**Kick-off memo: driverless street sweeper**

Contractors who clean parks, campuses and closed streets can't staff their night and early shifts. We will build them a cabless, battery-driven street sweeper that works alone, lays the dust with water and brings the litter back to the depot.

**What it must do**
- Sweep a path of 1,400 mm at 0.8 m/s, and travel between jobs at 7 km/h.
- Pick up sand, leaves, paper, drink cans and half-litre bottles (up to 70 mm thick).
- Hold at least 120 L of litter, up to 150 kg. One attendant empties it within a minute, without lifting, onto the depot's floor or into a pit.
- Work six hours on a charge from the depots' 48 V, 50 A chargers, and spray for at least two hours between fills.
- Climb short ramps of 10° fully laden.

**Where it must fit**
- Turn round in one go between kerbs 5 m apart, and pass a 1.5 m gate between jobs, with 75 mm a side for steering error.
- At most 2.7 m long, 1.7 m high and 700 kg empty, for the contractors' trailers.

**Conditions and safety**
- Outdoors, in rain, on uneven paving, with knocks from kerbs.
- It must stop for a person ahead before it touches them. Gaps and openings follow ISO 13854 and ISO 13857.

**Money and making**
- 100 a year. Works cost aim: 22,000 dollars. All tooling together: 150,000 dollars at most.
- We are a small sheet-metal and welding shop. Our mill takes no piece longer than 300 mm, and we can't machine a frame once it is welded.

The designer's answer:

**Six hours from one battery**

Energy decides how the litter is lifted. Pure suction needs a pipe about 150 mm wide for a 70 mm bottle, and some 25 m/s in it: 0.44 m³/s. At 4 kPa and 50% efficiency that takes 3.5 kW, or 21 kWh over six hours. So I sweep mechanically. Two 500 mm disc brushes move litter inward, a 300 by 700 mm cross broom throws it forward and up, and a rolled shroud turns it back into a rear hopper. A 600 W fan only draws the dust through a filter. Its 0.25 m³/s reaches about 4 m/s in the chute's throat, 88 by 720 mm, which helps leaves over the sill.

I budget 1,400 W on average, or 8.4 kWh. A 48 V, 200 Ah pack holds 9.6 kWh. In lead-acid, at about 35 Wh/kg, that would weigh 274 kg. Lithium iron phosphate weighs 85 kg, and only that keeps me under 700 kg.

The battery lies across the chassis, ahead of the rear axle, where it balances the hopper. The hopper hangs behind the axle and the water tank sits above the chute.

**Turning inside five metres**

With ordinary steering at 35° and a 1,220 mm wheelbase, the turning centre lies 1,742 mm from the middle. The outer brush would then draw a circle of 5.8 m. Two close wheels on one kingpin can turn ±60°. The centre comes in to 704 mm and the circle to 4.3 m, or 4.4 m with the brushes swung right out.

The front wheels roll against each other as they steer, so only the tyre patches scrub: with the hopper empty, 0.8 × 2,700 N × 0.03 m = 65 N m. A 400 W servo, through 25:1 planetary gears and an 18:72 spur pair, gives 115 N m. If one wheel takes the whole 2,300 N, 120 mm off the axis, the kingpin's 40 mm bearing seat sees 2,300 × 120 / 6,283 = 44 MPa. With the hopper empty the front carries more, some 2,700 N, which makes it 52 MPa. The front axle's 25 mm seats see 2,700 × 54 / 1,534 = 95 MPa, and a sideways slide can add 0.8 × 2,700 × 175 / 1,534 = 246 MPa. Before release, axle and kingpin must be thickened, or shown to stand that, kerb knocks and fatigue. The kingpin is C45, pressed and cross-pinned into its leg. The servo's bridge is 300 mm over its feet, so the mill can cut its dowel hole and slot in one set-up.

A bought transaxle drives the rear. At 860 kg laden, a 10° ramp asks 1,465 N, plus 170 N of rolling drag: 143 N m a wheel. It gives 175 N m at peak but 73 N m continuously, so long ramps are limited to about 4.5°.

**Brushes that meet kerbs**

Brushes fixed for 1,400 mm, with 75 mm a side to steer, need 1,550 mm of gate. So each arm swings. Tucked in, the brushes measure 1,297 mm across; 1,400 mm lies well inside their range, and each disc then overlaps the broom by 150 mm.

A single lifting pivot, 430 mm from the brush, would tip the brush by 9° for 65 mm of lift. Two parallel 200 mm links keep its angle. Self-locking push rods move the arms, and slots at the lift rods' pins let the brushes ride up over bumps. A rubber torsion element sits between swing rod and arm: 400 N from the side at the brush, 490 mm out, is 196 N m and should turn it 30°, which the element's data sheet must confirm. A sensor stops the robot before that.

Head-on, the arm hardly gives. Two safety lidars at the nose's corners must therefore stop the robot first. At 0.9 m/s it runs 180 mm in 0.2 s of delay and brakes in 160 mm at 2.5 m/s²; the field reaches 500 mm ahead of the bristles. At 2.2 m/s it needs 1,400 mm and has 1,600 mm.

Under the chute's front a rubber flap leaves 30 mm, which keeps the air speed up. For bottles a push rod swings it up to 95 mm.

**Emptying over the tail**

The depots take litter at floor level, so a lifting mast would be wasted. The hopper swings 115° about a hinge at the tail, and its mouth ends about 490 mm above the floor. The load's centre lies 392 mm from the hinge. Litter asks at most 150 × 9.81 × 0.392 = 577 N m, and the hopper itself about 115. Two 4 kN push rods act on 235 mm cranks. At both ends of the stroke their lever shrinks to 126 mm, which still gives 1,010 N m.

The hinge lugs are welded to a frame that we can't machine. Spherical bearings take up the distortion.

The hopper is 304 stainless, for wet grit. Its front wall leans 13°, so it meets the chute's foam seal flat.

**A hundred a year**

The tooling limit settles the shell. Eight large skins, injection moulded at perhaps 80,000 dollars a tool, would cost 640,000. Vacuum forming in 4 mm ABS, trimmed on a router, needs moulds of about 8,000 each. That leaves 86,000 for small injection moulds for the lidar pedestal and the brush motors' covers, and for a rotomoulded HDPE tank. The nose's ears are printed.

The chassis is sawn 63.5 by 38.1 by 3 mm S355 tube, welded. With all 860 kg at mid-wheelbase, two rails see 8,440 × 1,220 / 4 / 17,760 = 145 MPa, of 355 at yield. Brackets, chute, filter box and decks are laser-cut plate in eight stock thicknesses, bent where needed; no press tools. Pins, hubs and most shafts are turned. Motors, wheels, push rods, brushes and, but for one signal board, the electronics are bought.

**Cables, assembly and service**

Drivers, converters and computer stand on one deck under the bonnet, and leads drop through a slot to the arms and roller. Arm leads are tied at the yoke's rear edge, close to the swing axis, so the slack loops stay short. Stop buttons and faults open two contactors in series. Contact edges cut the drives' torque and leave a creep off the obstacle.

We weld and coat the frame, then fit the axle, steering, roller gear, arms, filter cradle, hopper, battery, fan, tank and electrical deck. The shell comes last, with the frame as its jig: brackets are screwed on first, and flanks, nose and bonnet are pressed into wet adhesive. In service the broom slides out through the right hatch, the filter through the tail and, with the right flank off, the battery to the right. Rear rims carry their webs 35 mm inboard, so a jacked wheel slides out 24 mm and drops behind the skirt.

**Against the memo**

- Path: met, 1,400 mm with overlap. Sweeping speed: met on the level, 0.9 m/s against 0.8, and downhill once the lidars' field is longer. Travel: met on the level, 2 turns/s × π × 0.35 m = 2.2 m/s, or 7.9 km/h against 7.
- Litter: 70 mm passes flap and throat, but the broom runs only 15 mm from the chute's front wall, so a bottle has to press the bristles in by 55 mm; pick-up to be tested, with sand, leaves, paper and cans too. The wall must move forward, with flap, broom motor and the bar between the broom's arms; trials with bottles have to show how far.
- Hopper: met, about 133 L below the sill against 120; the tipping torque covers 150 kg, 1,010 N m against 692.
- Emptying: the time is met, 33 s out and back against 60, but not all the litter leaves. Tipped, the front wall between mouth and lid slopes 12° away from the mouth and holds back about 2 L, or some 9 L where the litter heaps at 30°, and more if it is damp. A closed plate from the mouth's head to the lid must fill that corner, with the lid's slots above it shut; its slope, and what it costs the fan, have to be worked out.
- Six hours: to be tested. At 1,400 W the pack gives 6.9 h; with broom, brushes and fan at their full 1,710 W, only 5.6 h, before traction and electronics. So the computer must slow broom and fan on clean ground, to keep the mean of all loads at the 1,400 W I budget; 9,600 / 6 = 1,600 W would leave nothing for cold and ageing.
- Charger: 200 Ah at 50 A takes 4 h; the buyer must be asked whether the chargers suit lithium iron phosphate.
- Water: met, about 95 L at 0.6 L/min is 2.6 h against 2.
- Ramp: peak torque covers it, 143 of 175 N m; how long the motor stands that heat has to be worked out.
- Turning, gate: met, 4.4 m at most against 5, and 1,297 mm against 1,350.
- Length, height: met, about 2.4 m against 2.7, and 1,525 mm against 1,700.
- Mass: my budget is 545 kg; the pieces now add up to about 607 kg. Both are under 700; to be weighed.
- Rain, uneven paving and knocks from kerbs: to be tested, above all the squeeze of the foam seals; the frame welds' fatigue has to be worked out first.
- Stopping: on the level the distances hold on paper; to be tested on wet paving. Down a 10° ramp, laden, the motor's peak torque leaves only 0.8 m/s², so 0.9 m/s would need about 670 mm: missed there, so for sweeping the field must reach 900 mm ahead of the bristles. Between jobs 2.2 m/s would need about 3,400 mm on such a ramp: missed too. The computer must slow the robot to 1.3 m/s before it reaches the ramp, and a tilt sensor must enforce that limit on it, through one more socket on the safety controller.
- ISO gaps: met at the tail's edge, from which the hopper stays a finger's 25 mm, and at the fan, whose wheel lies 42 mm behind 7 mm slots, which ask 20. The hopper's mouth has to close fully; there contact edges and a key that must be held protect hands instead. Brushes and broom have to reach the road, so they stay open to it, and people there depend on the lidars, contact edges and stop buttons. Both miss the standards: the buyer must be asked whether this protection will do. The brush arms' gaps are still to be worked out.
- Mill and frame limits: met; the longest milled piece is 300 mm, and no welded frame is machined.
- Works cost and tooling: not costed; priced parts and tool quotes have to show both before release. Formed skins, laser-cut plate and unmachined weldments serve them.

I also still want to test the left brush's end bolt, and the bonnet knobs, which clamp across a hollow tube.

The model below has none of these changes yet. It can't be released before the tilt sensor, the longer field, the slower approach to ramps, the chute's front wall and the hopper's plate are in, and axle and kingpin are thickened or shown to hold; only the power limit, which is software, can follow.

design.py (build123d, millimetres) builds the pieces and their assembly, and ends with product, the parts list, where each made piece names the folder of its shop programs. Part 1 of 6:

FILE: design.py
"""S1400RE street sweeping robot. x forward, y left, z up; the origin lies on the ground under the rear axle."""
import functools
import math

from build123d import *


# ---------------------------------------------------------------- stock
THIN, SHEET, GAUGE, PLATE, STOUT, HEAVY, THICK, BLOCK = 1.52, 2.28, 3.04, 4.76, 6.35, 7.94, 9.53, 12.7
BEAM, BEAM_WALL = 63.5, 3  # chassis tube, 2 1/2 x 1 1/2 inch
TUBE, TUBE_WALL = 38.1, 2.5  # upper frame tube, 1 1/2 inch square
CLEAR = {3: 3.4, 4: 4.5, 5: 5.5, 6: 6.6, 8: 9, 10: 11, 12: 13.5}  # ISO 273 clearance holes
WASHER = {6: (6.4, 12, 1.6), 8: (8.4, 16, 1.6)}  # ISO 7089
LOCK_WASHER = (10.7, 16.6, 2.5)  # DIN 25201, M10
RIVET_NUT = (9, 11, 13)  # hole, countersunk head and length of the M6 rivet nuts in the tubes
CLINCH_HOLE, CLINCH_D, CLINCH_H = 6.4, 8.7, 2  # the M5 self-clinching nuts in sheet
SIDE_PLAY = 0.5  # along a pin, beside each welded cheek
SIDES = (-1, 1)  # right, left

# ---------------------------------------------------------------- shell
WALL, SEAM = 4, 3
LAP_W, LAP_T, LAP_SQUEEZE = 16, 3, 0.5  # the rubber strip behind each seam
HULL = [  # height, tail, nose, half width, length of the nose's rounding, its fullness
    (60, -555, 1470, 566, 360, 5.0), (230, -555, 1500, 568, 360, 5.0), (400, -555, 1538, 570, 360, 5.0), (540, -552, 1557, 567, 360, 5.0),
    (650, -546, 1563, 562, 360, 5.0), (720, -540, 1553, 559, 365, 4.9), (790, -533, 1492, 557, 380, 4.7), (880, -523, 1398, 554, 430, 4.4),
    (980, -512, 1285, 550, 520, 4.1), (1065, -502, 1165, 546, 620, 3.9), (1104, -498, 1099, 543.5, 670, 3.8), (1126, -540, 1058, 542, 695, 3.75),
    (1146, -539, 1018, 540.5, 712, 3.7), (1175, -537, 955, 536, 720, 3.6), (1222, -534, 835, 524, 710, 3.5), (1266, -524, 675, 497, 630, 3.4), (1295, -490, 475, 452, 480, 3.3),
    (1303, -450, 320, 422, 340, 3.2), (1305, -405, 200, 385, 230, 3.2)]
TAIL_RUN, TAIL_FULL = 210, 6
TAPERS = ((650, 900, 0.055), (-250, -290, 0.025))  # the plan narrows from x, over a length, by this share
ROOF_Z = HULL[-1][0]
ROOF_SEAM_Z, BONNET_SEAM_X, NOSE_SEAM_X, NOSE_SEAM_Z, TAIL_SEAM_Y, TAIL_EDGE_Z = 1150, 220, 1216, 857, 432, 863  # the tipped hopper stays 25 from the tail's edge, ISO 13854
SHOULDER = [(-700, ROOF_SEAM_Z), (440, ROOF_SEAM_Z, 900), (900, 1028, 1500), (1140, 912, 200), (NOSE_SEAM_X - 6, NOSE_SEAM_Z, 8), (1700, NOSE_SEAM_Z)]
SKIRT_Z = 148
SKIRT = [(-700, SKIRT_Z), (765, SKIRT_Z, 260), (1150, 338, 500), (1375, 414), (1700, 414)]
CHIN = [(-700, 414), (-470, 414, 600), (0, 345, 1500), (470, 414, 600), (700, 414)]  # the nose's lower edge, from the front
FENDER_X, FENDER_Z, FENDER_R, FENDER_Y, FENDER_EDGE = -335, 400, 305, 578, 42
FENDER_CREASE_X, FENDER_TURN, FENDER_DRAFT, FENDER_BLEND = -320, 4, 3, 12
LEDGE = [(185, 428, 170), (862, 590, 70), (1110, 350, 70), (1110, 20, 70)]
DOOR = [(-272, 1118, 25), (122, 1114, 50), (508, 912, 50), (455, 556, 50), (195, 484, 130), (-175, 722, 250), (-320, 752, 25)]
DOOR_LAND_Y = 539.6  # a flat land inside the door's top edge, by which it lies on the router's table
HATCH = [(178, 100), (232, 330, 25), (630, 432, 40), (940, 130), (940, 100)]
HATCH_SCREWS = ((325, 212), (735, 252))
EDGE_RAIL_H, EDGE_RAIL_XS, EDGE_BRACKET_XS, EDGE_STAY_X, BRACKET_W = 40, (-296, 186), (-280, 194), 960, 32  # what backs the flanks' contact edges
LATCH_X, LATCH_Z, LATCH_LONG, LATCH_WIDE, LATCH_LEAN = 436, 717, 116, 30, 8
POD_X, POD_Z, POD_HALF, POD_LEAN, CAMERA_Z, CAMERA_D = 1290, 1092, 136, 5, 1032, 32
VENTS, VENT_ROWS, VENT_PITCH, VENT_SLOT = (490, 690, 890), (3, 5), (36, 30), (24, 7)
LAMP_Y, LAMP_Z, LAMP_D = 334, 598, 96
RADAR_Z, RADAR_W, RADAR_H = 583, 76, 66
NOSE_PLAY, NOSE_FLANGE, NOSE_FLANGE_DEPTH = 1, 12, 8.5  # round each headlamp and the depth camera, whose flanges are bedded behind the skin
SONARS, SONAR_Z, SONAR_W, SONAR_H = (-575, 0, 575, 1163), 505, 22, 52
TAIL_SONAR_Y, TAIL_SONAR_Z, SLEEVE_WALL, SLEEVE_LIP, SLEEVE_SQUEEZE = 404, 950, 2, 1.5, 0.3
STOP_X, STOP_Z, BUTTON_HOLE = 215, 1110, 22.5  # IEC 60947-5-1 22 mm hole
TAIL_LAMP_Y, TAIL_LAMP_ZS, TAIL_LAMP_HOLE = 481, (752, 880), 20
EAR_X, EAR_Y, EAR_R, EAR_Z, EAR_H, CORNER_LIDAR_D = 1474, 545, 44, 398, 36, 65
STRIP_H, STRIP_T, STRIP_DROP, STRIP_BED = 38, 12, 8, 0.6
HATCH_STRIP_XS, STRIP_GAP = (190, 864), 6  # the hatch carries its own length of the contact edge
CHEEK_STRIP_R, CHEEK_STRIP_ANGLES = 310.8, (142, 200)  # on the rim of each round cheek, beside the hopper
BUMPER_Z, BUMPER = 420, [(1534, 280, 1200), (1509, 458, 160), (1409, 539, 195), (1140, 554, 3)]  # the plate behind the nose's contact edge
LIDAR_X, LIDAR_D, LIDAR_H = -32, 103, 104
LIDAR_PEGS = [(0, s * 44.45) for s in SIDES]  # the dowel holes in the lidar's base, 3 1/2 inch apart
PEDESTAL_D, PEDESTAL_H, PEDESTAL_WALL = 228, 116, 3.5
PEDESTAL_SCREWS = [(x, y) for x in (-50, 50) for y in (-75, 75)]
INSERT_HOLE, INSERT_LONG, INSERT_BOSS = 8, 12.7, 15  # M6 heat-set inserts
ANTENNA_X, ANTENNA_Y, BEACON_X, BEACON_Y, STUD_HOLE = -157, 375, 113, -217, 16.5
RECESS_W, RECESS_H, RECESS_Z = 730, 190, 981  # control recess in the tail
TAIL_FITTING_Z = 1022
TAIL_FITTINGS = {"socket": (255, 45), "isolator": (175, BUTTON_HOLE), "release": (110, BUTTON_HOLE), "inlet": (-255, 32.5)}  # y, hole
ROOF_FITTING_Z, ROOF_NUT_GAP = 1215, 0.5  # in the roof's rear face, above the tipped hopper
ROOF_FITTINGS = {"stop": (-330, BUTTON_HOLE), "camera": (0, CAMERA_D), "reset": (260, BUTTON_HOLE), "hopper": (330, BUTTON_HOLE)}  # y, hole
TAIL_SCREW_ZS = (915, 1035)

# ---------------------------------------------------------------- wheels and steering
TYRE_D, TYRE_W, RIM_D, RIM_WEB, RIM_LIP = 350, 100, 204, 6, 216
AXLE_Z, WHEELBASE, REAR_Y, FRONT_Y = TYRE_D / 2, 1220, 485, 120
WHEEL_PCD, WHEEL_PILOT, FLANGE_D, FLANGE_T = 100, 70, 126, 14  # 4 x M12 wheel face
REAR_OFFSET = 35  # a rear rim's web lies so far inboard: slid out by 24, the wheel drops between its hub and the flank
REAR_FACE = REAR_Y - REAR_OFFSET - RIM_WEB / 2
PAD_Y, PAD_Z, PAD_T, PAD_BOLT_X = 360, 208, 12, 48  # transaxle pads
HUB_IN, HUB_LONG, HUB_BEARING = 66, 76, (25, 52, 15)  # 6205-2RS
TAPER_BEARING = (40, 80, 19.75)  # 30208
SEAT_TIGHT, HUB_TIGHT = 0.03, 0.01  # interference of the pressed rings: tapered and spherical bearings, ball bearings
LEG_FOOT_Z, LEG_TOP, LEG_D, KING_SEAL_D, KING_TIP_D, AXLE_SEAT_D = 140, 330, 60, 52, 9.97, 30
LEG_SOCKET, SPIGOT_LONG, SPIGOT_TIGHT, LEG_PIN_Z = (45, 66), 60, 0.04, 300  # the kingpin's press fit in its leg
KING_HOUSING_Z, KING_HOUSING_TOP, KING_HOUSING_D, KING_FLANGE_D, KING_PCD = 340, 480, 96, 132, 114
LOW_BEARING_Z, TOP_BEARING_Z = 352, 461
MODULE, GEAR_TEETH, PINION_TEETH, BACKLASH, GEAR_FACE, GEAR_HUB, GEAR_BORE, PINION_BORE = 2.5, 72, 18, 0.2, 24, 10, 35, 16
GEAR_Z = TOP_BEARING_Z + TAPER_BEARING[2]
GEAR_TOP = GEAR_Z + GEAR_HUB + GEAR_FACE
SERVO_X = WHEELBASE - MODULE * (GEAR_TEETH + PINION_TEETH) / 2
BRIDGE_Z, BRIDGE_HALF, BRIDGE_FOOT, BRIDGE_XS = 538, 110, 150, (1060, 1320)
BRIDGE_SCREWS = [(x, s * 138) for x in (1085, 1295) for s in SIDES]
BRIDGE_DOWELS, DOWEL_D, DOWEL_SLIP = [(x, 138) for x in (1125, 1255)], 6, 6.03  # they fix the gears' centre distance
DOWEL_SLOT = (8, 6.05)  # length and width of the bridge's slot for the front dowel, in line with the rear one
ENCODER_SCREW_Y, MOTOR_PCD, MOTOR_PILOT = 38, 70, 50

# ---------------------------------------------------------------- chassis and upper frame
RAIL_Y, RAIL_Z = 460, 400
RAIL_TOP, RAIL_IN, RAIL_OUT = RAIL_Z + BEAM, RAIL_Y - TUBE / 2, RAIL_Y + TUBE / 2
REAR_POST_X, ROD_POST_X, MAIN_POST_X, FRONT_POST_X = -440, 440, 560, 1200
CROSS_XS = (0, MAIN_POST_X, 900, 1350)
MID_Z, TOP_Z = 812, 1152
MID_TOP, TOP_TOP = MID_Z + TUBE, TOP_Z + TUBE
FILTER_BAR_X, TANK_BAR_XS, UPRIGHT_Y = -90, (60, 360), 330
DECK_Z = RAIL_TOP + HEAVY
DECK_BEARER_Y, DECK_WAY_D, DECK_WAYS = 90, 60, [(955, s * 190) for s in SIDES]
REAR_MOUNT_ZS, MAIN_MOUNT_ZS, FRONT_MOUNT_ZS = (560, 1030), (700, 1030), (575, 760)
BONNET_MOUNT_Z, BONNET_REACH, PEG_D, PEG_LONG = 1135, 64, 8, 12
MOUNT_W, MOUNT_FOOT, MOUNT_SLOT = 36, 40, (48, 112)
BED_T, BED_SUNK = 5, 0.7  # the bed of adhesive under a foot is thinner where the shell curves toward it
STAY_Y, STAY_RISE, STAY_SLOPE = 200, 141, 35
BEARER_XS, BEARER_HALF, BEARER_WAY = (-110, 170), 270, 60  # wider than the roof's hole, so that the lidar's cable touches no steel
BEARER_SCREWS = [(x, s * RAIL_Y) for x in (-80, 140) for s in SIDES]

# ---------------------------------------------------------------- brush arms
SWING_X, SWING_Y, SWING_ANGLE, SWING_RANGE = 1000, 360, 9.5, (-5, 35)
REACH, LINK_U, LINK_LONG, LINK_ZS = 490, 60, 200, (135, 235)
LIFT_RANGE = (-45, 65)  # from bristles worn by 28 to 80 above the ground
ROD, INLINE_ROD, TIP_ROD = (210, 75), (255, 50), (660, 420)  # shortest length between the eyes, and stroke
ROD_GEARS, ROD_MOTOR = (24, 62, 44, 62), (40, 90)  # a short rod's gear case: from, to, width, height over the axis; its motor: diameter, length
LIFT_ANCHOR, SPACER_RING = (-18, 207), (16.2, 22, 6)  # the lift rod's rear pin in the yoke
BRUSH_FLOAT, ROLLER_FLOAT = 20, 28  # slots at the lift rods' pins: a side brush can ride up by 45, the roller by 70
PIN_D, PIN_HOLE, CLIP = 16, 16.3, (12, 23, 1.3)  # DIN 6799 12
BUSH_D, BUSH_FLANGE_D, BUSH_FLANGE = 18, 24, 1.5
EYE_D, EYE_W, FORK_GAP, LINK_WEB, LINK_END = 30, 39, 40, 20, 18
CHEEK_V = FORK_GAP / 2 + PLATE + BUSH_FLANGE + SIDE_PLAY
YOKE_TOP, YOKE_BACK = 290, -48
YOKE = [(YOKE_BACK, 80, 10), (130, 80, 6), (130, 100, 6), (84, 128, 10), (84, YOKE_TOP), (YOKE_BACK, YOKE_TOP)]
HEAD_CHEEK = [(238, 113, 15), (272, 113, 8), (292, 150, 8), (292, 257, 15), (238, 257, 15)]
SWING_BUSH = (30, 34, 26, 42, 2)  # bore, outside, length, flange, its thickness
SWING_BARREL, SWING_DOWN, SWING_UP, SWING_FLANGE, SWING_PCD = 50, 110, 24, (82, 10), 66
COLLAR_Z, LEVER_ARM, LEVER_SQUARE, ROD_POST_X0 = DECK_Z + SWING_UP + SWING_BUSH[4] + 0.2, 80, 22, 1275
ROD_BOSS_D = 31
BUFFER_Z, BUFFER_W, BUFFER_LONG, BUFFER_END, BUFFER_GIVE = COLLAR_Z + PLATE, 45, 65, 2.5, 30  # rubber torsion element 27 x 60 with a 22 square bore
LEVER_Z = BUFFER_Z + BUFFER_END + 5
LEVER_TOP = LEVER_Z + BLOCK
KNOCK_ARM, KNOCK_GAP, KNOCK_OUT, KNOCK_IN = 50, 2, 18, 5  # the sensor loses its flag at these twists: outward beyond a brush's drag, inward before the brush reaches the tyre
HEAD_Z, HEAD_TILT, HEAD_HALF, HEAD_FRONT, HEAD_BACK, TONGUE = 185, 3, 70, 52, -160, -236
COVER_WALL, COVER_H, COVER_STEP_U, COVER_STEP_H, COVER_DRAFT, COVER_GAP = 3, 168, -108, 76, 1, 1.25
COVER_SCREW_US, COVER_SCREW_Z, COVER_SEAT_Y, COVER_SEAT = (-76, -46), 30, 73.6, 7
COVER_PORTS, COVER_PORT_D = [(s * 45, 45) for s in SIDES], 16
HOOP_D, HOOP_R, HOOP_BEND, HOOP_LEG, HOOP_END = 15.875, 188, 40, 60, 178
BRUSH_D, BRUSH_DISC_D, BRUSH_DISC_T, BRUSH_H, BRUSH_DROP, BRUSH_PCD, BRUSH_SHAFT = 500, 320, 18, 126, 30, 80, 20

# ---------------------------------------------------------------- roller, chute and hopper
ROLLER_X, ROLLER_Z, ROLLER_D, ROLLER_HALF, CORE_BORE, JOURNAL_D = 500, 151, 300, 350, 80, 25.4
LUG_REACH, LIFT_LUG_Z = 31, 420
ARM_PIVOT, ARM_MOTOR, ARM_BAR = (750, 250), (763, 168), (CROSS_XS[2] - TUBE / 2 - LUG_REACH, 140)
ROLLER_LIFT = (-25, 70)  # from worn bristles to the height for travel
BELT_SPAN, BELT_TAKE_UP = math.dist((ROLLER_X, ROLLER_Z), ARM_MOTOR), 9
GUARD_SPACER, GUARD_GAP, GUARD_CLEAR, GUARD_SCREW_US = 50, 9, 7, (110, 180)
ARM_Y = RAIL_IN + HEAVY + BUSH_FLANGE + SIDE_PLAY
BAR_SCREW_Z, DRIVE_PIN_Y, MOTOR_SHAFT, THREAD_GUARD_D = 36, 335, 19, 140
JOURNAL_BORE, PLUG_HUB_D, PLUG_HUB_END, PLUG_SCREW_Y = JOURNAL_D + 0.04, 40, 384, 377
IDLER_X, IDLER_SCREWS = 681, [(696, ROLLER_Z + s * 36) for s in SIDES]
UNIT_BOLTS, UNIT_HOLE, UNIT_FLANGE, UNIT_W = 99, 16, 16, 35.8  # UCFL205-16 flange unit, for a 1 inch shaft
PULLEY_DS, PULLEY_W, BELT_Y = (140, 70), 18, 484
GROOVE, GROOVE_ANGLES = (9.7, 11), (38, 34)  # SPZ groove, ISO 4183: top width and depth; its angle over and up to a datum diameter of 80
DUCT_HALF, DUCT_HEM_Z = 360, 75
DUCT_FRONT, DUCT_BACK, SHROUD_R = (665, 335), (320, 295), 275
SKIRT_T, SKIRT_LOW, LITTER_GAP, SKIRT_SCREW_Z, CROSS_SKIRT_YS, SIDE_SKIRT_XS = 5, 8, 30, 92, (-300, 0, 300), (352, 425, 575, 640)
ARCH_R, CHAMBER_XS, CHAMBER_SCREWS = 156, (302, 676), ((310, 130), (345, 300), (600, 310), (668, 210))
FLAP_KNUCKLE, FLAP_LEAF, FLAP_LEAF_T, FLAP_OPEN = 5, 36, 2, 80
FLAP_X, FLAP_Z, FLAP_HALF, FLAP_ROD_AT = DUCT_FRONT[0] + SHEET + FLAP_KNUCKLE, 112, DUCT_HALF - 8, (705, 358)
FLAP_HEM_Z, FLAP_SCREW_Z, FLAP_LUG_Z = FLAP_Z + 8, FLAP_Z + 24, FLAP_Z - 25
HINGE_X, HINGE_Z, CRANK, TIP = -480, 790, 235, 115
HOPPER_TOP, HOPPER_FLOOR, HOPPER_FRONT, HOPPER_BACK, HOPPER_KNEE, HOPPER_TOE_X, WING_Y = MID_Z - STOUT, 160, -107, -500, 512, -235, 402  # the wings pass the flanks with a finger's gap, ISO 13854
HOPPER_LEAN, WING_TOP = 13, 740  # the front wall leans back, so that it meets the mouth's seal flat on; the wings end below the hinges
KNEE_X = HOPPER_FRONT + (HOPPER_TOP - THIN - HOPPER_KNEE) * math.tan(math.radians(HOPPER_LEAN))
MOUTH_HALF, MOUTH_VS, MOUTH_LAND, MOUTH_GAP, SEAL_T, SEAL_W = 330, (35, 155), 6, 7, 10, 22  # sill and head are measured up the front wall from its knee
CRANK_X, CRANK_Z = HINGE_X + CRANK * math.sin(math.radians(TIP / 2)), HINGE_Z - CRANK * math.cos(math.radians(TIP / 2))
CRANK_Y, CRANK_FORK, HOPPER_STOP_Y = DUCT_HALF + SHEET + BLOCK, 28, 345
BALL_JOINT, HINGE_EYE = (16, 30, 14, 10, 25), 24  # GE16 spherical plain bearing, ISO 12240-1: bore, outside, widths of inner and outer ring, ball
TIP_ROD_X, TIP_ROD_Y = ROD_POST_X - TUBE / 2 - LUG_REACH, CRANK_Y + CRANK_FORK / 2

# ---------------------------------------------------------------- filter, water and electrics
FILTER_X, FILTER_BOX_W = (REAR_POST_X + FILTER_BAR_X) / 2, FILTER_BAR_X - REAR_POST_X - TUBE
FILTER_HALF, FILTER_BOX_TOP, FILTER_LIP, FILTER = 300, 988, 24, (300, 490, 50)  # the filter with its lip gasket pressed
FILTER_POST, BOBBIN_D, BOBBIN_H, BOBBIN_STUD, CRADLE_HALF = 70, 20, 20, 16, 262
CRADLE_Z = MID_Z + SHEET + FILTER_POST + BOBBIN_H
FILTER_Z = CRADLE_Z + PLATE
FILTER_SLOT = (CRADLE_HALF + 3, CRADLE_Z - 1, FILTER_Z + FILTER[2] + 1)  # half width, sill and head of the opening in the box's rear wall
FILTER_COVER_FLANGE = 30
SHELF_SLOT, SHELF_PITCH, SHELF_ROWS = (60, 7), (65, 10), (4, 44)  # the finger guard before the fan's inlet, ISO 13857
FILTER_KNOBS = [(s * (FILTER_SLOT[0] + 17), sum(FILTER_SLOT[1:]) / 2) for s in SIDES]
LID_SCREWS = [(s * (FILTER_BOX_W / 2 + 14), y) for s in SIDES for y in (-260, 0, 260)]
LID_Z, LID_SEAL_T = FILTER_BOX_TOP + CLINCH_H, 3  # the lid bears on its nuts, and so squeezes its seal by a third
FILTER_SCREWS, GUIDE_HALF, FILTER_STOP_T = [(s * 100, t * (FILTER[1] / 2 + 9)) for s in SIDES for t in SIDES], 120, 5
SHAKER_SCREWS, SHAKER_FOOT, SHAKER_LEAD, GROMMET_HOLE = [(s * 36, 0) for s in SIDES], 3.5, (40, CRADLE_Z - 32), 10
FAN_X, FAN_R, FAN_INLET, FAN_SCREWS = 5, 135, 130, [(s * 70, t * 150) for s in SIDES for t in SIDES]
FAN_Z, SPOUT = LID_Z + SHEET, (-133, 5, 57, 75)  # the outlet's edges across the robot and above the fan's foot
FAN_THROAT = (-133, 5, -15, 93)
TANK_X, TANK, TANK_R, TANK_WALL, BELLY = 210, (520, 720, 260), 45, 5, 12  # its section at the straps; between them it swells by BELLY
TANK_PORTS = ((-70, -255, 1), (70, -150, -1), (-70, -290, -1), (0, 100, 1), (70, -255, 1))  # filler on top, outlet and drain below, level probe and overflow on top
WAIST, STRAP_W, STRAP_SCREW_Y = 33, 28, 388
BATTERY_X, BATTERY, BATTERY_SCREW_YS, BATTERY_SCREW_Z, BATTERY_PLUG_Z = 732, (296, 660, 290), (-280, -100, 100, 280), 36, 240
TRAY_PLAY, TRAY_WAY, TRAY_WAY_D = 2, (815, 375), 22
BOARD, BOARD_HOLES, BOARD_AT, STANDOFF = (160, 100), [(x, s * 44) for x in (-74, 0, 74) for s in SIDES], (700, -120), 10
BOARD_PLUGS = {**{name: (x, 36) for name, x in zip(("supply", "pump", "shaker", "headlamps", "tail lamps", "beacon", "enable"), (-58, -36, -16, 14, 29, 44, 59))},
               **{name: (x, -38) for name, x in zip(("sonars left", "sonars right", "drives", "computer", "edges", "stops"), (-57, -37, -17, 17, 37, 57))}}
HOOD, HOOD_WALL, HOOD_SCREWS = (178, 118, 48), 3, [(s * 96, t * 40) for s in SIDES for t in SIDES]
E_DECK_X0, E_DECK_Z = 590, MID_TOP + SHEET
E_DECK_SCREWS = [(x, s * RAIL_Y) for x in (640, 1140) for s in SIDES]
UNITS = {  # length, width, height of the case; where it stands on the electrical deck
    "traction": ((190, 130, 70), [(760, 358)]),
    "driver": ((130, 74, 45), [(1012, 385 - 90 * k) for k in range(5)]),
    "converter": ((120, 84, 50), [(1000, -392), (760, 30)]),
    "relays": ((120, 84, 50), [(760, 130)]),
    "contactor": ((60, 56, 72), [(712, 260), (712, 202)]),
    "safety": ((110, 92, 45), [(740, -255)]),
    "fuses": ((70, 104, 40), [(820, 229)]),
    "computer": ((220, 170, 80), [(1000, -160)]),
    "router": ((120, 84, 35), [(760, -350)]),
    "navigator": ((90, 70, 35), [(1000, -295)])}
CABLE_SLOT = (897, 205, 440, 40)  # x, y, length, width
UNIT_EAR, PUMP, PUMP_X, PUMP_PORT_Y, PUMP_PORT_H = (18, 3), (160, 80, 70), 965, 45, 14


# ================================================================ helpers
UP = (Align.CENTER, Align.CENTER, Align.MIN)
DOWN = (Align.CENTER, Align.CENTER, Align.MAX)
CORNER = (Align.MIN, Align.MIN, Align.MIN)
X, Y, Z = Vector(1, 0, 0), Vector(0, 1, 0), Vector(0, 0, 1)


def polar(r, angle):
    return r * math.cos(math.radians(angle)), r * math.sin(math.radians(angle))


def ring(pcd, count, first=45):
    return [polar(pcd / 2, first + k * 360 / count) for k in range(count)]


def at(origin, z=Z, x=None):
    """The place whose own z (and x) point these ways."""
    return Plane(origin, x_dir=x or (X if abs(Vector(z).normalized().X) < 0.001 else Z.cross(Vector(z))), z_dir=z).location


def outline(corners):
    """A face through corners (x, y) or (x, y, radius)."""
    with BuildSketch() as sketch:
        with BuildLine():
            FilletPolyline([c[:2] for c in corners], radius=[c[2] if len(c) > 2 else 0 for c in corners], close=True)
        make_face()
    return sketch.sketch


def shifted(line, by):
    """An open line of corners, moved to its left; the radii stay concentric."""
    points, moved = [Vector(*c[:2]) for c in line], []
    for k, p in enumerate(points):
        a = (p - points[k - 1] if k else points[1] - p).normalized()
        b = (points[k + 1] - p).normalized() if k + 1 < len(points) else a
        q = p + Z.cross(a + b) * (by / (1 + a.dot(b)))
        moved.append((q.X, q.Y, line[k][2] - math.copysign(1, a.cross(b).Z) * by) if len(line[k]) > 2 else (q.X, q.Y))
    return moved


def folded(line, t):
    """The section of a bent sheet of thickness t that lies to the left of a line. A corner's radius is the inside one: t, unless given."""
    points, face = [Vector(*c[:2]) for c in line], [line[0]]
    for k in range(1, len(line) - 1):
        left = (points[k] - points[k - 1]).cross(points[k + 1] - points[k]).Z > 0
        face.append((*line[k][:2], (line[k][2] if len(line[k]) > 2 else t) + t * left))
    face.append(line[-1])
    return outline(face + shifted(face, t)[::-1])


def turned(profile):
    """A round body about z through (diameter, z)."""
    with BuildPart() as part:
        with BuildSketch(Plane.XZ):
            add(outline([(c[0] / 2, *c[1:]) for c in profile]))
        revolve(axis=Axis.Z)
    return part.part


def stepped(steps, bore=(), edge=0.5):
    """A turned piece: steps and bore are (diameter, from z, to z), rising; both ends are chamfered."""
    outer, inner = ([(d, z) for d, *zs in rows for z in zs] for rows in (steps, bore))
    low, high = edge if isinstance(edge, tuple) else (edge, edge)
    for line, way in ((outer, -2), (inner, 2)) if bore else ((outer, -2),):
        (d0, z0), (d1, z1) = line[0], line[-1]
        line[:1] = [(d0 + way * low, z0), (d0, z0 + low)] if low else line[:1]
        line[-1:] = [(d1, z1 - high), (d1 + way * high, z1)] if high else line[-1:]
    return turned(outer + (inner or [(0, steps[0][1]), (0, steps[-1][2])])[::-1])


def holes(d, places, plane=Plane.XY, depth=None):
    """Drills the piece that is being built: right through, or depth along the plane's normal."""
    with BuildPart() as drills:
        with Locations(plane):
            with Locations(*places):
                Cylinder(d / 2, depth or 4000, align=UP if depth else Align.CENTER)
    add(drills.part, mode=Mode.SUBTRACT)


def flank(y):
    """The upright plane at y whose own axes are x and z; its normal points to the right."""
    return Plane.XZ.offset(-y)


def plate(corners, t, drilled=()):
    """A flat piece from z = 0 to t, with holes (diameter, places)."""
    with BuildPart() as part:
        with BuildSketch():
            add(outline(corners))
            for d, places in drilled:
                with Locations(*places):
                    Circle(d / 2, mode=Mode.SUBTRACT)
        extrude(amount=t)
    return part.part


def oblong(x0, y0, x1, y1, r=3):
    return [(x0, y0, r), (x1, y0, r), (x1, y1, r), (x0, y1, r)]


def box_tube(length, high=TUBE, wall=TUBE_WALL, nuts=(), start=None):
    """A length of box tube along x, about its middle or from start, with a countersunk hole at each place of a rivet nut."""
    with BuildPart() as part:
        with BuildSketch(Plane.YZ.offset(-length / 2 if start is None else start)):
            RectangleRounded(TUBE, high, 2 * wall)
            RectangleRounded(TUBE - 2 * wall, high - 2 * wall, wall, mode=Mode.SUBTRACT)
        extrude(amount=length)
        if nuts:
            with Locations(*nuts):
                CounterSinkHole(RIVET_NUT[0] / 2, RIVET_NUT[1] / 2, high / 2, 90)
    return part.part


def keyway(bore, width, depth):
    """DIN 6885 keyway of a hub, toward +x."""
    with BuildPart() as part:
        Box(bore / 2 + depth, width, 400, align=(Align.MIN, Align.CENTER, Align.CENTER))
    return part.part


def key_shape(shaft, width, high, sunk, length, z):
    """A DIN 6885 A key as it lies in a shaft along z, toward +x."""
    with BuildPart() as part:
        with BuildSketch(Plane.YZ.offset(shaft / 2 - sunk)):
            with Locations((0, z)):
                SlotOverall(length, width, rotation=90)
        extrude(amount=high)
    return part.part


def other_hand(shape):
    with BuildPart() as part:
        add(shape)
        mirror(about=Plane.XZ, mode=Mode.REPLACE)
    return part.part


# ================================================================ the shell's surfaces
def faired(rows):
    """Twice as many rows, on the fair curves that the given ones pull."""
    middles = [[(p + q) / 2 for p, q in zip(a, b)] for a, b in zip(rows, rows[1:])]
    corners = [[(p + 2 * q + r) / 4 for p, q, r in zip(a, b, c)] for a, b, c in zip(middles, rows[1:], middles[1:])]
    return [rows[0], *(r for pair in zip(middles, [*corners, rows[-1]]) for r in pair)]


def waterline(z, tail, nose, half, run, full):
    """Points round the hull at one height, from the middle of the tail."""
    def quarter(tip, length, power):
        rays = [polar(1, 90 * (k / 14 + 0.06 * math.sin(math.pi * k / 7))) for k in range(15)]
        return [(tip - length + length * c / (r := (abs(c) ** power + s ** power) ** (1 / power)), half * s / r) for c, s in rays]

    front, rear = quarter(nose, run, full), quarter(tail, -TAIL_RUN, TAIL_FULL)
    between = [(rear[-1][0] + (front[-1][0] - rear[-1][0]) * k / 8, half) for k in range(1, 8)]
    left = [(x, y * (1 - sum(share * max((x - start) / length, 0) ** 2 for start, length, share in TAPERS))) for x, y in rear + between + front[::-1]]
    return [Vector(x, y, z) for x, y in left + [(x, -y) for x, y in left[-2:0:-1]]]


@functools.cache
def hull(depth=0):
    """The body's outer shape, lofted through its waterlines; with depth, the surface that lies so far inside."""
    lines, knots, wires = [waterline(*row) for row in faired(HULL)], [0], []
    for j in range(len(lines[0])):
        knots.append(knots[-1] + math.sqrt(math.prod((line[j] - line[j + 1 - len(line)]).length for line in (lines[16], lines[-1]))))
    for k, line in enumerate(lines):
        moved = []
        for j, p in enumerate(line):
            def along(a, b):
                return b - a if p is a or p is b else (p - a).normalized() * (b - p).length + (b - p).normalized() * (p - a).length
            inward = along(line[j - 1], line[(j + 1) % len(line)]).cross(along(lines[max(k - 1, 0)][j], lines[min(k + 1, len(lines) - 1)][j]))
            inward = -Z if k == len(lines) - 1 else Vector(inward.X, inward.Y, inward.Z if k else 0).normalized()
            moved.append(p + inward * depth)
        wires.append(Wire([Edge.make_spline(moved, periodic=True, parameters=knots)]))
    return Solid.make_loft(wires)


@functools.cache
def skin():
    """The hull as a wall, open below."""
    outer, inner = hull().faces().sort_by(Axis.Z), hull(WALL).faces().sort_by(Axis.Z)
    return Solid(Shell([Face(outer[0].outer_wire(), [inner[0].outer_wire()]), *outer[1:], *inner[1:]]))


@functools.cache
def fender(depth=0):
    """The right flank's raised lower part: the round cheek behind the wheel and the ledge that runs forward from it."""
    rim = [(FENDER_X + x, FENDER_Z + z, FENDER_R - 1) for x, z in (polar(FENDER_R / math.cos(math.radians(half)), a) for a, half in ((231, 29), (173, 29), (100, 44)))]
    with BuildPart() as part:
        with BuildSketch(flank(-TAIL_SEAM_Y + 40)):
            add(outline([*rim, *LEDGE, (rim[0][0] + 290, LEDGE[-1][1], 70)]))
            offset(amount=8 - depth)
        extrude(amount=FENDER_Y - TAIL_SEAM_Y + 60, taper=FENDER_DRAFT)
        face = [(1400, -FENDER_Y), (FENDER_CREASE_X, -FENDER_Y, 600), (FENDER_CREASE_X - 500, -FENDER_Y + 500 * math.tan(math.radians(FENDER_TURN)))]
        with BuildSketch():
            add(outline(shifted(face, -depth) + [(-900, -800), (1400, -800)]))
        extrude(amount=900, both=True, mode=Mode.SUBTRACT)
        front = part.faces().filter_by(lambda f: f.normal_at().Y < -0.9)
        fillet([e for e in front.edges() if sum(e.is_same(g) for g in front.edges()) == 1 and not (e.geom_type == GeomType.LINE and abs(e.tangent_at().Z) > 0.999 and e.center().X < 0)], FENDER_EDGE - depth)
    return part.part


@functools.cache
def pod(depth=0):
    """The camera pod: an arch that grows out of the bonnet, with a flat face."""
    with BuildPart() as part:
        with BuildSketch(Plane.YZ.offset(POD_X - 330)):
            add(outline(shifted([(-POD_HALF - 25, POD_Z - 190), (-POD_HALF + 48, POD_Z, 120), (POD_HALF - 48, POD_Z, 120), (POD_HALF + 25, POD_Z - 190)], -depth)))
        extrude(amount=400)
        split(bisect_by=Plane((POD_X, 0, POD_Z - 100), z_dir=(polar(1, POD_LEAN)[0], 0, polar(1, POD_LEAN)[1])).offset(-depth), keep=Keep.BOTTOM)
        fillet(part.faces().sort_by(Axis.X)[-1].edges().sort_by(Axis.Z)[1:], 11 - depth)
    return part.part


@functools.cache
def recess(depth=0):
    """What the control recess takes out of the tail; depth grows it."""
    with BuildPart() as part:
        with BuildSketch(Plane((REAR_POST_X - TUBE / 2 - WALL + depth, 0, RECESS_Z), x_dir=Y, z_dir=-X)):
            RectangleRounded(RECESS_W + 1.6 * depth, RECESS_H + 1.6 * depth, 30 + 0.8 * depth)
        extrude(amount=110, taper=-12.7)
        fillet(part.faces().sort_by(Axis.X)[-1].edges(), 8 + depth)
    return part.part


def meet(start, way, depth=0):
    """Where a ray from inside the body leaves the shell (or the surface depth inside it), and the normal there."""
    start, way = Vector(start), Vector(way).normalized()
    if way.Y > 0 or (way.Y == 0 and start.Y > 0):
        return tuple(Vector(v.X, -v.Y, v.Z) for v in meet((start.X, -start.Y, start.Z), (way.X, -way.Y, way.Z), depth))
    hits = [hit for body in (hull(depth), fender(depth)) for hit in body.find_intersection_points(Axis(start, way))]
    point, normal = max(hits, key=lambda hit: (hit[0] - start).dot(way))
    return point, normal if normal.dot(way) > 0 else -normal


def on_flank(x, z, side=-1, depth=0):
    """The place on the flank at x, z: its own z points out of the shell, its own y up."""
    point, normal = meet((x, 0, z), Y * side, depth)
    return Plane(point, Z.cross(normal), normal).location


def wall_region(corners, gap=0):
    """All that lies within an outline of the flank, across the body."""
    with BuildPart() as part:
        with BuildSketch(Plane.XZ):
            add(outline(corners))
            if gap:
                offset(amount=gap)
        extrude(amount=700, both=True)
    return part.part


def above(line, by=0):
    return wall_region(shifted(line, by) + [(line[-1][0], 1500), (line[0][0], 1500)])


# ================================================================ shell
def tail_lamp_place(side, z):
    point = meet((0, side * TAIL_LAMP_Y, z), -X)[0]
    return at(point, -X)


def hull_with_fender(depth=0):
    """The right flank, with the fender blended into it."""
    with BuildPart() as part:
        add(hull(depth))
        add(fender(depth))
        with Locations((-700, -700, SKIRT_Z - 20 - depth)):
            Box(2400, 720 + depth - TAIL_SEAM_Y, 1300, align=CORNER, mode=Mode.INTERSECT)
        creases = part.faces().filter_by(GeomType.BSPLINE).sort_by(SortBy.AREA)[-1].edges()
        fillet([e for e in creases if min(tuple(e.bounding_box().size)[1:]) > 0.01], FENDER_BLEND + depth)
    return part.part


@functools.cache
def make_side_panel_right():
    room = hull_with_fender(WALL)
    with BuildPart() as part:
        add(hull_with_fender())
        with Locations((-700, -700, SKIRT_Z - 10)):
            Box(700 + NOSE_SEAM_X - SEAM / 2, 700 - TAIL_SEAM_Y, 1100, align=CORNER, mode=Mode.INTERSECT)
        add(room, mode=Mode.SUBTRACT)
        add(above(SKIRT), mode=Mode.INTERSECT)
        add(above(SHOULDER, -SEAM / 2), mode=Mode.SUBTRACT)
        add(wall_region(DOOR, SEAM), mode=Mode.SUBTRACT)
        add(wall_region(HATCH, SEAM), mode=Mode.SUBTRACT)
        with BuildSketch(Plane.XZ):
            with Locations(*[(x, SONAR_Z) for x in SONARS]):
                SlotOverall(SONAR_H, SONAR_W, rotation=90)
        extrude(amount=700, mode=Mode.SUBTRACT)
        holes(BUTTON_HOLE, [(0, 0)], Plane(on_flank(STOP_X, STOP_Z)).offset(-20), 40)
        holes(TAIL_LAMP_HOLE, [(-TAIL_LAMP_Y, z) for z in TAIL_LAMP_ZS], Plane.YZ.offset(-700), 250)
    return part.part


def make_side_panel_left():
    return other_hand(make_side_panel_right())


@functools.cache
def make_door_right():
    with BuildPart() as part:
        add(skin())
        with BuildSketch(flank(-DOOR_LAND_Y)):
            add(outline(DOOR))
        extrude(amount=300, mode=Mode.INTERSECT)
        with BuildSketch(Plane.XZ):
            with Locations((LATCH_X, LATCH_Z)):
                SlotOverall(LATCH_LONG - 8, LATCH_WIDE - 6, rotation=90 - LATCH_LEAN)
        extrude(amount=700, mode=Mode.SUBTRACT)
    return part.part


def make_door_left():
    return other_hand(make_door_right())


def hatch_face():
    with BuildSketch() as sketch:
        add(outline(HATCH))
        add(outline(SKIRT + [(1700, 900), (-700, 900)]), mode=Mode.INTERSECT)
    return sketch.sketch


def make_hatch():
    """Flat, so that one piece serves both sides. Its own x and y are the robot's x and z."""
    with BuildPart() as part:
        extrude(hatch_face(), amount=WALL, dir=Z)
        holes(CLEAR[8], HATCH_SCREWS)
    return part.part


def make_hatch_rail():
    """Bonded inside the hatch, it backs the contact edge there, and is clamped to the brackets by the hatch's screws."""
    (x0, z0), (x1, z1), top = *HATCH_SCREWS, SKIRT_Z + EDGE_RAIL_H
    with BuildPart() as part:
        with BuildSketch():
            add(hatch_face())
            offset(amount=-2, kind=Kind.INTERSECTION)
            add(outline([(0, 0), (1000, 0), (1000, z1 + 18), (x1 - 20, z1 + 18, 12), (x1 - 45, top, 20), (x0 + 35, top, 20), (x0 + 20, z0 + 18, 12), (x0 - 20, z0 + 18, 12), (x0 - 35, top, 20), (0, top)]),
                mode=Mode.INTERSECT)
        extrude(amount=PLATE)
        holes(CLEAR[8], HATCH_SCREWS)
    return part.part


def make_edge_rail():
    """Bonded inside the flank, it backs the contact edge beside the rear wheel, and bears on two brackets."""
    return plate(oblong(EDGE_RAIL_XS[0], SKIRT_Z + 2, EDGE_RAIL_XS[1], SKIRT_Z + EDGE_RAIL_H), PLATE)


def make_nose():
    with BuildPart() as part:
        add(skin())
        with Locations((NOSE_SEAM_X + SEAM / 2, -700, 300)):
            Box(500, 1400, NOSE_SEAM_Z - SEAM / 2 - 300, align=CORNER, mode=Mode.INTERSECT)
        with BuildSketch(flank(700)):
            add(outline([(1000, 200), (SKIRT[-2][0], 200), SKIRT[-2], *SKIRT[-3:-2], (1000, SKIRT[-3][1] - 80)]))
        extrude(amount=1400, mode=Mode.SUBTRACT)
        with BuildSketch(Plane.YZ.offset(SKIRT[-2][0] - 1)):
            add(outline(CHIN + [(700, 200), (-700, 200)]))
        extrude(amount=400, mode=Mode.SUBTRACT)
        with BuildSketch(Plane.YZ.offset(1400)):
            with Locations(*[(s * LAMP_Y, LAMP_Z) for s in SIDES]):
                Circle(LAMP_D / 2 + NOSE_PLAY)
            with Locations((0, RADAR_Z)):
                RectangleRounded(RADAR_W + 2 * NOSE_PLAY, RADAR_H + 2 * NOSE_PLAY, 6 + NOSE_PLAY)
        extrude(amount=300, mode=Mode.SUBTRACT)
    return part.part


def vent_slots():
    return [(x + (i - (VENT_ROWS[0] - 1) / 2) * VENT_PITCH[0], (j - (VENT_ROWS[1] - 1) / 2) * VENT_PITCH[1]) for x in VENTS for i in range(VENT_ROWS[0]) for j in range(VENT_ROWS[1])]


def make_vent_membrane():
    """It lines the bonnet under the slots: air passes, rain doesn't."""
    room = hull(WALL)
    with BuildPart() as part:
        add(room)
        with Locations((VENTS[1], 0, 1100)):
            Box(VENTS[2] - VENTS[0] + 130, 160, 300, align=UP, mode=Mode.INTERSECT)
        with Locations((0, 0, -1)):
            add(room, mode=Mode.SUBTRACT)
    return part.part


def camera_plane():
    face = Vector(polar(1, POD_LEAN)[0], 0, polar(1, POD_LEAN)[1])
    return Plane((POD_X - (CAMERA_Z - POD_Z + 100) * math.tan(math.radians(POD_LEAN)), 0, CAMERA_Z), x_dir=Y, z_dir=face)


def hull_with_pod(depth=0):
    with BuildPart() as part:
        add(hull(depth))
        add(pod(depth))
        fillet(part.edges(Select.NEW), 8 + depth)
    return part.part


def make_bonnet():
    room = hull_with_pod(WALL)
    with BuildPart() as part:
        add(hull_with_pod())
        with Locations((BONNET_SEAM_X + SEAM / 2, -700, NOSE_SEAM_Z - 20)):
            Box(1500, 1400, 600, align=CORNER, mode=Mode.INTERSECT)
        add(room, mode=Mode.SUBTRACT)
        add(above(SHOULDER, SEAM / 2), mode=Mode.INTERSECT)
        with BuildSketch(Plane.XY.offset(1100)):
            with Locations(*vent_slots()):
                SlotOverall(*VENT_SLOT)
        extrude(amount=300, mode=Mode.SUBTRACT)
        holes(CAMERA_D, [(0, 0)], camera_plane().offset(-10), 20)
    return part.part


def roof_holes():
    return [(CLEAR[6], [(LIDAR_X + x, y) for x, y in PEDESTAL_SCREWS]), (STUD_HOLE, [(BEACON_X, BEACON_Y)]), (25, [(LIDAR_X, 0)])]


def roof_fitting(name):
    return at(*meet((0, ROOF_FITTINGS[name][0], ROOF_FITTING_Z), -X))


def make_roof():
    with BuildPart() as part:
        add(skin())
        with Locations((-700, -700, ROOF_SEAM_Z + SEAM / 2)):
            Box(700 + BONNET_SEAM_X - SEAM / 2, 1400, 300, align=CORNER, mode=Mode.INTERSECT)
        for d, places in (*roof_holes(), (STUD_HOLE, [(ANTENNA_X, s * ANTENNA_Y) for s in SIDES])):
            holes(d, places, Plane.XY.offset(ROOF_Z - 10), 20)
        for name, (_, d) in ROOF_FITTINGS.items():
            holes(d, [(0, 0)], Plane(roof_fitting(name)).offset(-10), 20)
    return part.part


TAIL_FACE = REAR_POST_X - TUBE / 2 - WALL


def hull_with_recess(depth=0):
    with BuildPart() as part:
        add(hull(depth))
        add(recess(depth), mode=Mode.SUBTRACT)
        fillet(part.edges(Select.NEW), 10 - depth)
    return part.part


def tail_windows():
    """For the filter's cover and for the fan's outlet, in the robot's y and z."""
    return [oblong(*filter_opening(3), 8), oblong(SPOUT[0] - 2, FAN_Z + SPOUT[1] - 2, SPOUT[2] + 2, FAN_Z + SPOUT[3] + 2, 8)]

def make_tail_panel():
    room = hull_with_recess(WALL)
    with BuildPart() as part:
        add(hull_with_recess())
        with Locations((-700, -TAIL_SEAM_Y + SEAM, TAIL_EDGE_Z)):
            Box(300, 2 * (TAIL_SEAM_Y - SEAM), ROOF_SEAM_Z - SEAM / 2 - TAIL_EDGE_Z, align=CORNER, mode=Mode.INTERSECT)
        add(room, mode=Mode.SUBTRACT)
        for y, d in TAIL_FITTINGS.values():
            holes(d, [(y, TAIL_FITTING_Z)], Plane.YZ)
        holes(CLEAR[6], [(s * UPRIGHT_Y, z) for s in SIDES for z in TAIL_SCREW_ZS], Plane.YZ)
        with BuildSketch(Plane.YZ):
            add([outline(corners) for corners in tail_windows()])
            with Locations(*[(s * TAIL_SONAR_Y, TAIL_SONAR_Z) for s in SIDES]):
                SlotOverall(SONAR_H, SONAR_W, rotation=90)
        extrude(amount=-700, mode=Mode.SUBTRACT)
    return part.part


EAR_WAY, EAR_TIPS, GLUE_LINE = Vector(*polar(1, -58)), (43, 49), 0.09


def ear_place(side):
    return at((EAR_X, side * EAR_Y, EAR_Z), Z, Vector(EAR_WAY.X, -side * EAR_WAY.Y))


@functools.cache
def make_ear_right():
    """The shelf at the nose's corner that carries a short-range lidar. Printed and bonded on."""
    with BuildPart() as part:
        with BuildSketch():
            add(outline([(-100, -66), (EAR_R, -EAR_R + 3, EAR_R - 6), (EAR_R, EAR_R - 3, EAR_R - 6), (-100, 66)]))
            Circle(9, mode=Mode.SUBTRACT)
            with Locations((-EAR_TIPS[0], -55), (-EAR_TIPS[1], 55)):
                Rectangle(80, 40, align=(Align.MAX, Align.CENTER), mode=Mode.SUBTRACT)
        extrude(amount=EAR_H)
        Box(120, 9, EAR_H - 9, align=(Align.MAX, Align.CENTER, Align.MIN), mode=Mode.SUBTRACT)
        add(ear_place(-1).inverse() * hull(-GLUE_LINE), mode=Mode.SUBTRACT)
        holes(CORNER_LIDAR_D + 0.3, [(0, 0)], Plane.XY.offset(EAR_H - 4), 10)
    return part.part


def make_ear_left():
    return other_hand(make_ear_right())


def pedestal_body():
    return turned([(0, 0), (PEDESTAL_D, 0), (PEDESTAL_D - 0.2, 1.5), (PEDESTAL_D - 8, 7, 15), (LIDAR_D + 3, PEDESTAL_H, 5), (0, PEDESTAL_H)])


def make_pedestal():
    """A moulded cone; the lidar is screwed onto two pins in its top, and four cored bosses take inserts for the roof's screws."""
    ceiling = PEDESTAL_H - PEDESTAL_WALL
    room = turned([(0, 0), (0, ceiling), (LIDAR_D - 1.2, ceiling, 2), (PEDESTAL_D - 16, 7), (PEDESTAL_D - 9, 0)])
    with BuildPart() as part:
        add(pedestal_body())
        with BuildPart(mode=Mode.SUBTRACT):
            add(room)
            with Locations(*PEDESTAL_SCREWS):
                add(turned([(INSERT_HOLE, 0), (INSERT_BOSS, 0), (INSERT_BOSS + 1, 50), (CLEAR[6], 50), (INSERT_HOLE, INSERT_LONG + 1)]), mode=Mode.SUBTRACT)
        holes(CLEAR[6], [(0, 0)])
        holes(14, [(-32, 0)])
        holes(4, LIDAR_PEGS, Plane.XY.offset(ceiling - 1), 10)
    return part.part


STRIP_SECTION = [(0, 0), (STRIP_T - 4, 0), (STRIP_T, 6), (STRIP_T, STRIP_H - 6), (STRIP_T - 4, STRIP_H), (0, STRIP_H)]


def edge_strip(stations):
    """The contact strip, laid through stations (its lower inner edge, the way out)."""
    with BuildPart() as part:
        for point, out in stations:
            with BuildSketch(Plane(point, x_dir=out, z_dir=out.cross(Z))):
                Polygon(STRIP_SECTION, align=None)
        loft(ruled=True)
    return part.part


def station(start, way):
    point, normal = meet(Vector(start) + Z * STRIP_H / 2, way)
    out = Vector(normal.X, normal.Y).normalized()
    return point - Z * STRIP_H / 2 - out * STRIP_BED, out


def height_on(line, x):
    with BuildLine() as edge:
        FilletPolyline([c[:2] for c in line], radius=[c[2] if len(c) > 2 else 0 for c in line[1:-1]])
    return edge.wire().intersect(Axis((x, 0), Y)).vertices()[0].Y


def flank_strip(*xs):
    return edge_strip([station((x, 0, height_on(SKIRT, x) - STRIP_DROP), -Y) for x in xs])


@functools.cache
def make_side_strip_right():
    return flank_strip(-470, FENDER_CREASE_X, -290, HATCH_STRIP_XS[0] - STRIP_GAP)


@functools.cache
def make_hatch_strip_right():
    return flank_strip(HATCH_STRIP_XS[0], 700, 735, 770, 805, 840, HATCH_STRIP_XS[1])


@functools.cache
def make_front_strip_right():
    return flank_strip(HATCH_STRIP_XS[1] + STRIP_GAP, 950, 1060, 1100, 1140, 1180, NOSE_SEAM_X - 2)


def make_side_strip_left():
    return other_hand(make_side_strip_right())


def make_hatch_strip_left():
    return other_hand(make_hatch_strip_right())


def make_front_strip_left():
    return other_hand(make_front_strip_right())


def make_cheek_strip():
    """About the cheek's axis, on its drafted rim; the arc's middle lies on +x."""
    span, draft = CHEEK_STRIP_ANGLES[1] - CHEEK_STRIP_ANGLES[0], math.tan(math.radians(FENDER_DRAFT))
    with BuildPart() as part:
        with BuildSketch(Plane.XZ.rotated((0, 0, -span / 2))):
            Polygon([(CHEEK_STRIP_R - STRIP_BED + out - along * draft, along) for out, along in STRIP_SECTION], align=None)
        revolve(axis=Axis.Z, revolution_arc=span)
    return part.part


def make_hopper_strip():
    x = FENDER_X - HOPPER_R - THIN + STRIP_BED
    return edge_strip([(Vector(x, s * (WING_Y - 3), FENDER_Z - STRIP_H / 2), -X) for s in SIDES])


def make_hopper_front_strip():
    """It lies on z = 0, along y. Two of them lead as the hopper shuts: one at its toe, one under its sill."""
    with BuildPart() as part:
        with BuildSketch(Plane.XZ):
            Polygon([(along, out - STRIP_BED) for out, along in STRIP_SECTION[::-1]], align=None)
        extrude(amount=DUCT_HALF - 3, both=True)
    return part.part


def make_nose_strip():
    ear = Plane((EAR_X, -EAR_Y, EAR_Z - 2), x_dir=EAR_WAY, z_dir=Z)
    round_ear = [((-42, -56), -112), ((12, -45.2), -78), *(((EAR_R - 38 + 37.6 * polar(1, a)[0], math.copysign(9, a) + 37.6 * polar(1, a)[1]), a) for a in (-55, -32, -9, 9, 32, 55)), ((12, 45.2), 78), ((-42, 56), 112)]
    right = [station((x, 0, height_on(SKIRT, x) - STRIP_DROP), -Y) for x in (NOSE_SEAM_X + 2, 1270, 1320, 1365)]
    right += [(ear.from_local_coords(p), ear.x_dir * polar(1, a)[0] + ear.y_dir * polar(1, a)[1]) for p, a in round_ear]
    right += [station((1200, -y, height_on(CHIN, y) - STRIP_DROP), X) for y in (420, 360, 290, 220, 150, 75)]
    middle = station((1200, 0, height_on(CHIN, 0) - STRIP_DROP), X)
    return edge_strip([*right, middle, *((Vector(p.X, -p.Y, p.Z), Vector(o.X, -o.Y)) for p, o in right[::-1])])


# ---------------------------------------------------------------- seals
def lap_seal(rays):
    """A rubber strip that is bonded behind one panel's edge and pressed by its neighbour. Each ray (start, way) meets the shell on the seam."""
    stations = [meet(start, way, WALL) for start, way in rays]
    points = [point for point, _ in stations]
    runs = [(b - a).normalized() for a, b in zip(points, points[1:])]
    with BuildPart() as part:
        for (point, out), come, go in zip(stations, runs[:1] + runs, runs + runs[-1:]):
            with BuildSketch(Plane(point + out * LAP_SQUEEZE, x_dir=out, z_dir=come + go - out * (come + go).dot(out))):
                Rectangle(LAP_T, LAP_W, align=(Align.MAX, Align.CENTER))
        loft(ruled=True)
    return part.part


def across_flank(line):
    """Rays to the right flank along an open line of corners (x, z, radius)."""
    with BuildLine() as edge:
        FilletPolyline([c[:2] for c in line], radius=[c[2] for c in line[1:-1]])
    points = [Vector(*line[0][:2])]
    for part in edge.wire().order_edges():
        count = math.ceil(part.length / (90 if part.geom_type == GeomType.LINE else 1.8 * math.sqrt(part.radius)))
        points += sorted(part.positions([k / count for k in range(count + 1)]), key=lambda p: (p - points[-1]).length)[1:]
    return [((p.X, 0, p.Y), -Y) for p in points]


def both_halves(rays):
    """Rays from the right to the middle, and on to the left."""
    return rays + [tuple(Vector(v.X, -v.Y, v.Z) for v in map(Vector, ray)) for ray in rays[-2::-1]]


@functools.cache
def make_shoulder_seal_right():
    corner = [((-380, -380, ROOF_SEAM_Z), Vector(*polar(1, a))) for a in range(203, 270, 8)]
    return lap_seal(corner + across_flank([(-350, ROOF_SEAM_Z), *SHOULDER[1:4], (NOSE_SEAM_X - LAP_W, height_on(SHOULDER, NOSE_SEAM_X - LAP_W))]))


def make_shoulder_seal_left():
    return other_hand(make_shoulder_seal_right())


@functools.cache
def make_door_seal_right():
    """It runs round the opening from one side of the keeper to the other."""
    (x0, z0, _), (x1, z1, _) = DOOR[2:4]
    keeper_z = keeper_place(-1).position.Z
    above_keeper, below_keeper = ((x0 + (x1 - x0) * (z - z0) / (z1 - z0), z) for z in (keeper_z + 28, keeper_z - 28))
    return lap_seal(across_flank(shifted([above_keeper, *DOOR[2::-1], *DOOR[:2:-1], below_keeper], -SEAM / 2)))


def make_door_seal_left():
    return other_hand(make_door_seal_right())


def make_roof_seal():
    corner = [((BONNET_SEAM_X, -380, ROOF_SEAM_Z + LAP_W / 2 + 1), Vector(0, *polar(1, 180 - a))) for a in (0, 10, 20, 28, 35, 42, 49, 56, 64, 74, 90)]
    return lap_seal(both_halves(corner + [((BONNET_SEAM_X, y, ROOF_SEAM_Z), Z) for y in (-320, -200, 0)]))


def make_nose_seal():
    flank_rays = [((NOSE_SEAM_X, 0, z), -Y) for z in (BUMPER_Z + 10, 540, 620, 700, 760, NOSE_SEAM_Z - 40, NOSE_SEAM_Z - 12)]
    front = [((NOSE_SEAM_X + 12, -300, NOSE_SEAM_Z), Vector(*polar(1, -a))) for a in range(90, 0, -9)]
    return lap_seal(both_halves(flank_rays + front + [((NOSE_SEAM_X, y, NOSE_SEAM_Z), X) for y in (-300, -240, -170, -90, 0)]))


def make_tail_seal():
    side = [((0, SEAM / 2 - TAIL_SEAM_Y, z), -X) for z in (TAIL_EDGE_Z + 2, 960, 1050, 1080, 1092, 1102, 1111, 1120, 1129, 1138)]
    return lap_seal(both_halves(side + [((0, y, ROOF_SEAM_Z), -X) for y in (LAP_W - TAIL_SEAM_Y, -385, -340, -280, -170, 0)]))


# ---------------------------------------------------------------- bought lamps and sensors; each stands on its mounting face, along z
def make_lidar():
    with BuildPart() as part:
        add(turned([(0, 0), (LIDAR_D, 0, 2), (LIDAR_D, 20), (0, 20)]))
        holes(6, [(0, 0)], depth=12)
        holes(4.2, LIDAR_PEGS, depth=5)
    return part.part


def make_lidar_window():
    return turned([(0, 20), (LIDAR_D - 3, 20), (LIDAR_D - 3, LIDAR_H - 12), (0, LIDAR_H - 12)])


def make_lidar_cap():
    return turned([(0, LIDAR_H - 12), (LIDAR_D, LIDAR_H - 12), (LIDAR_D, LIDAR_H, 4), (0, LIDAR_H)])


def make_corner_lidar():
    """Its window lies between a foot and a cap."""
    d, window = CORNER_LIDAR_D, CORNER_LIDAR_D - 3
    return turned([(0, 0), (d, 0), (d, 8), (window, 8), (window, 42), (d, 42), (d, 54, 4), (0, 54)])


def make_antenna():
    return turned([(0, -20), (16, -20), (16, 0), (56, 0), (60, 8), (94, 20), (98, 28), (150, 31), (160, 37), (160, 44, 3), (110, 61, 90), (0, 62)])


def make_beacon():
    return turned([(0, -24), (16, -24), (16, 0), (80, 0), (80, 8), (76, 8), (74, 43, 9), (0, 44)])


def make_headlamp():
    flange, back = LAMP_D + 2 * NOSE_FLANGE, -NOSE_FLANGE_DEPTH
    return turned([(0, -60), (60, -60), (LAMP_D, -26), (LAMP_D, back - 3), (flange, back - 3), (flange, back), (LAMP_D, back), (LAMP_D, -1, 2), (LAMP_D - 12, -1, 2), (LAMP_D - 26, -16), (0, -16)])


def make_lamp_bed():
    return turned([(d, z - NOSE_FLANGE_DEPTH) for d, z in ((LAMP_D + 2 * NOSE_PLAY, 0), (LAMP_D + 2 * NOSE_FLANGE, 0), (LAMP_D + 2 * NOSE_FLANGE, 2.6), (LAMP_D + 2 * NOSE_PLAY, 3.4))])


def make_headlamp_lens():
    return turned([(0, -16), (58, -16), (58, -10), (30, -1, 30), (0, -1)])


def make_tail_lamp():
    return turned([(0, -34), (TAIL_LAMP_HOLE - 0.1, -34), (TAIL_LAMP_HOLE - 0.1, 4), (98, 14), (98, 20), (0, 20)])


def make_tail_lamp_lens():
    return turned([(0, 20), (96, 20), (80, 50, 34), (0, 56)])


def make_radar():
    with BuildPart() as part:
        with BuildSketch():
            RectangleRounded(RADAR_W, RADAR_H, 6)
        extrude(amount=-39)
        with BuildSketch(Plane.XY.offset(-NOSE_FLANGE_DEPTH)):
            RectangleRounded(RADAR_W + 2 * NOSE_FLANGE, RADAR_H + 2 * NOSE_FLANGE, 6 + NOSE_FLANGE)
        extrude(amount=-3)
        with BuildSketch():
            RectangleRounded(RADAR_W - 8, RADAR_H - 8, 3)
        extrude(amount=-5, mode=Mode.SUBTRACT)
    return part.part


def make_radar_bed():
    with BuildPart() as part:
        with BuildSketch(Plane.XY.offset(-NOSE_FLANGE_DEPTH)):
            for grow, mode in ((NOSE_FLANGE, Mode.ADD), (NOSE_PLAY, Mode.SUBTRACT)):
                RectangleRounded(RADAR_W + 2 * grow, RADAR_H + 2 * grow, 6 + grow, mode=mode)
        extrude(amount=NOSE_FLANGE_DEPTH - WALL + 0.1)
    return part.part


def make_camera():
    return turned([(0, -26), (CAMERA_D - 0.1, -26), (CAMERA_D - 0.1, 0), (CAMERA_D + 4, 0), (CAMERA_D + 4, 2, 1), (20, 2), (12, 4, 8), (0, 4)])
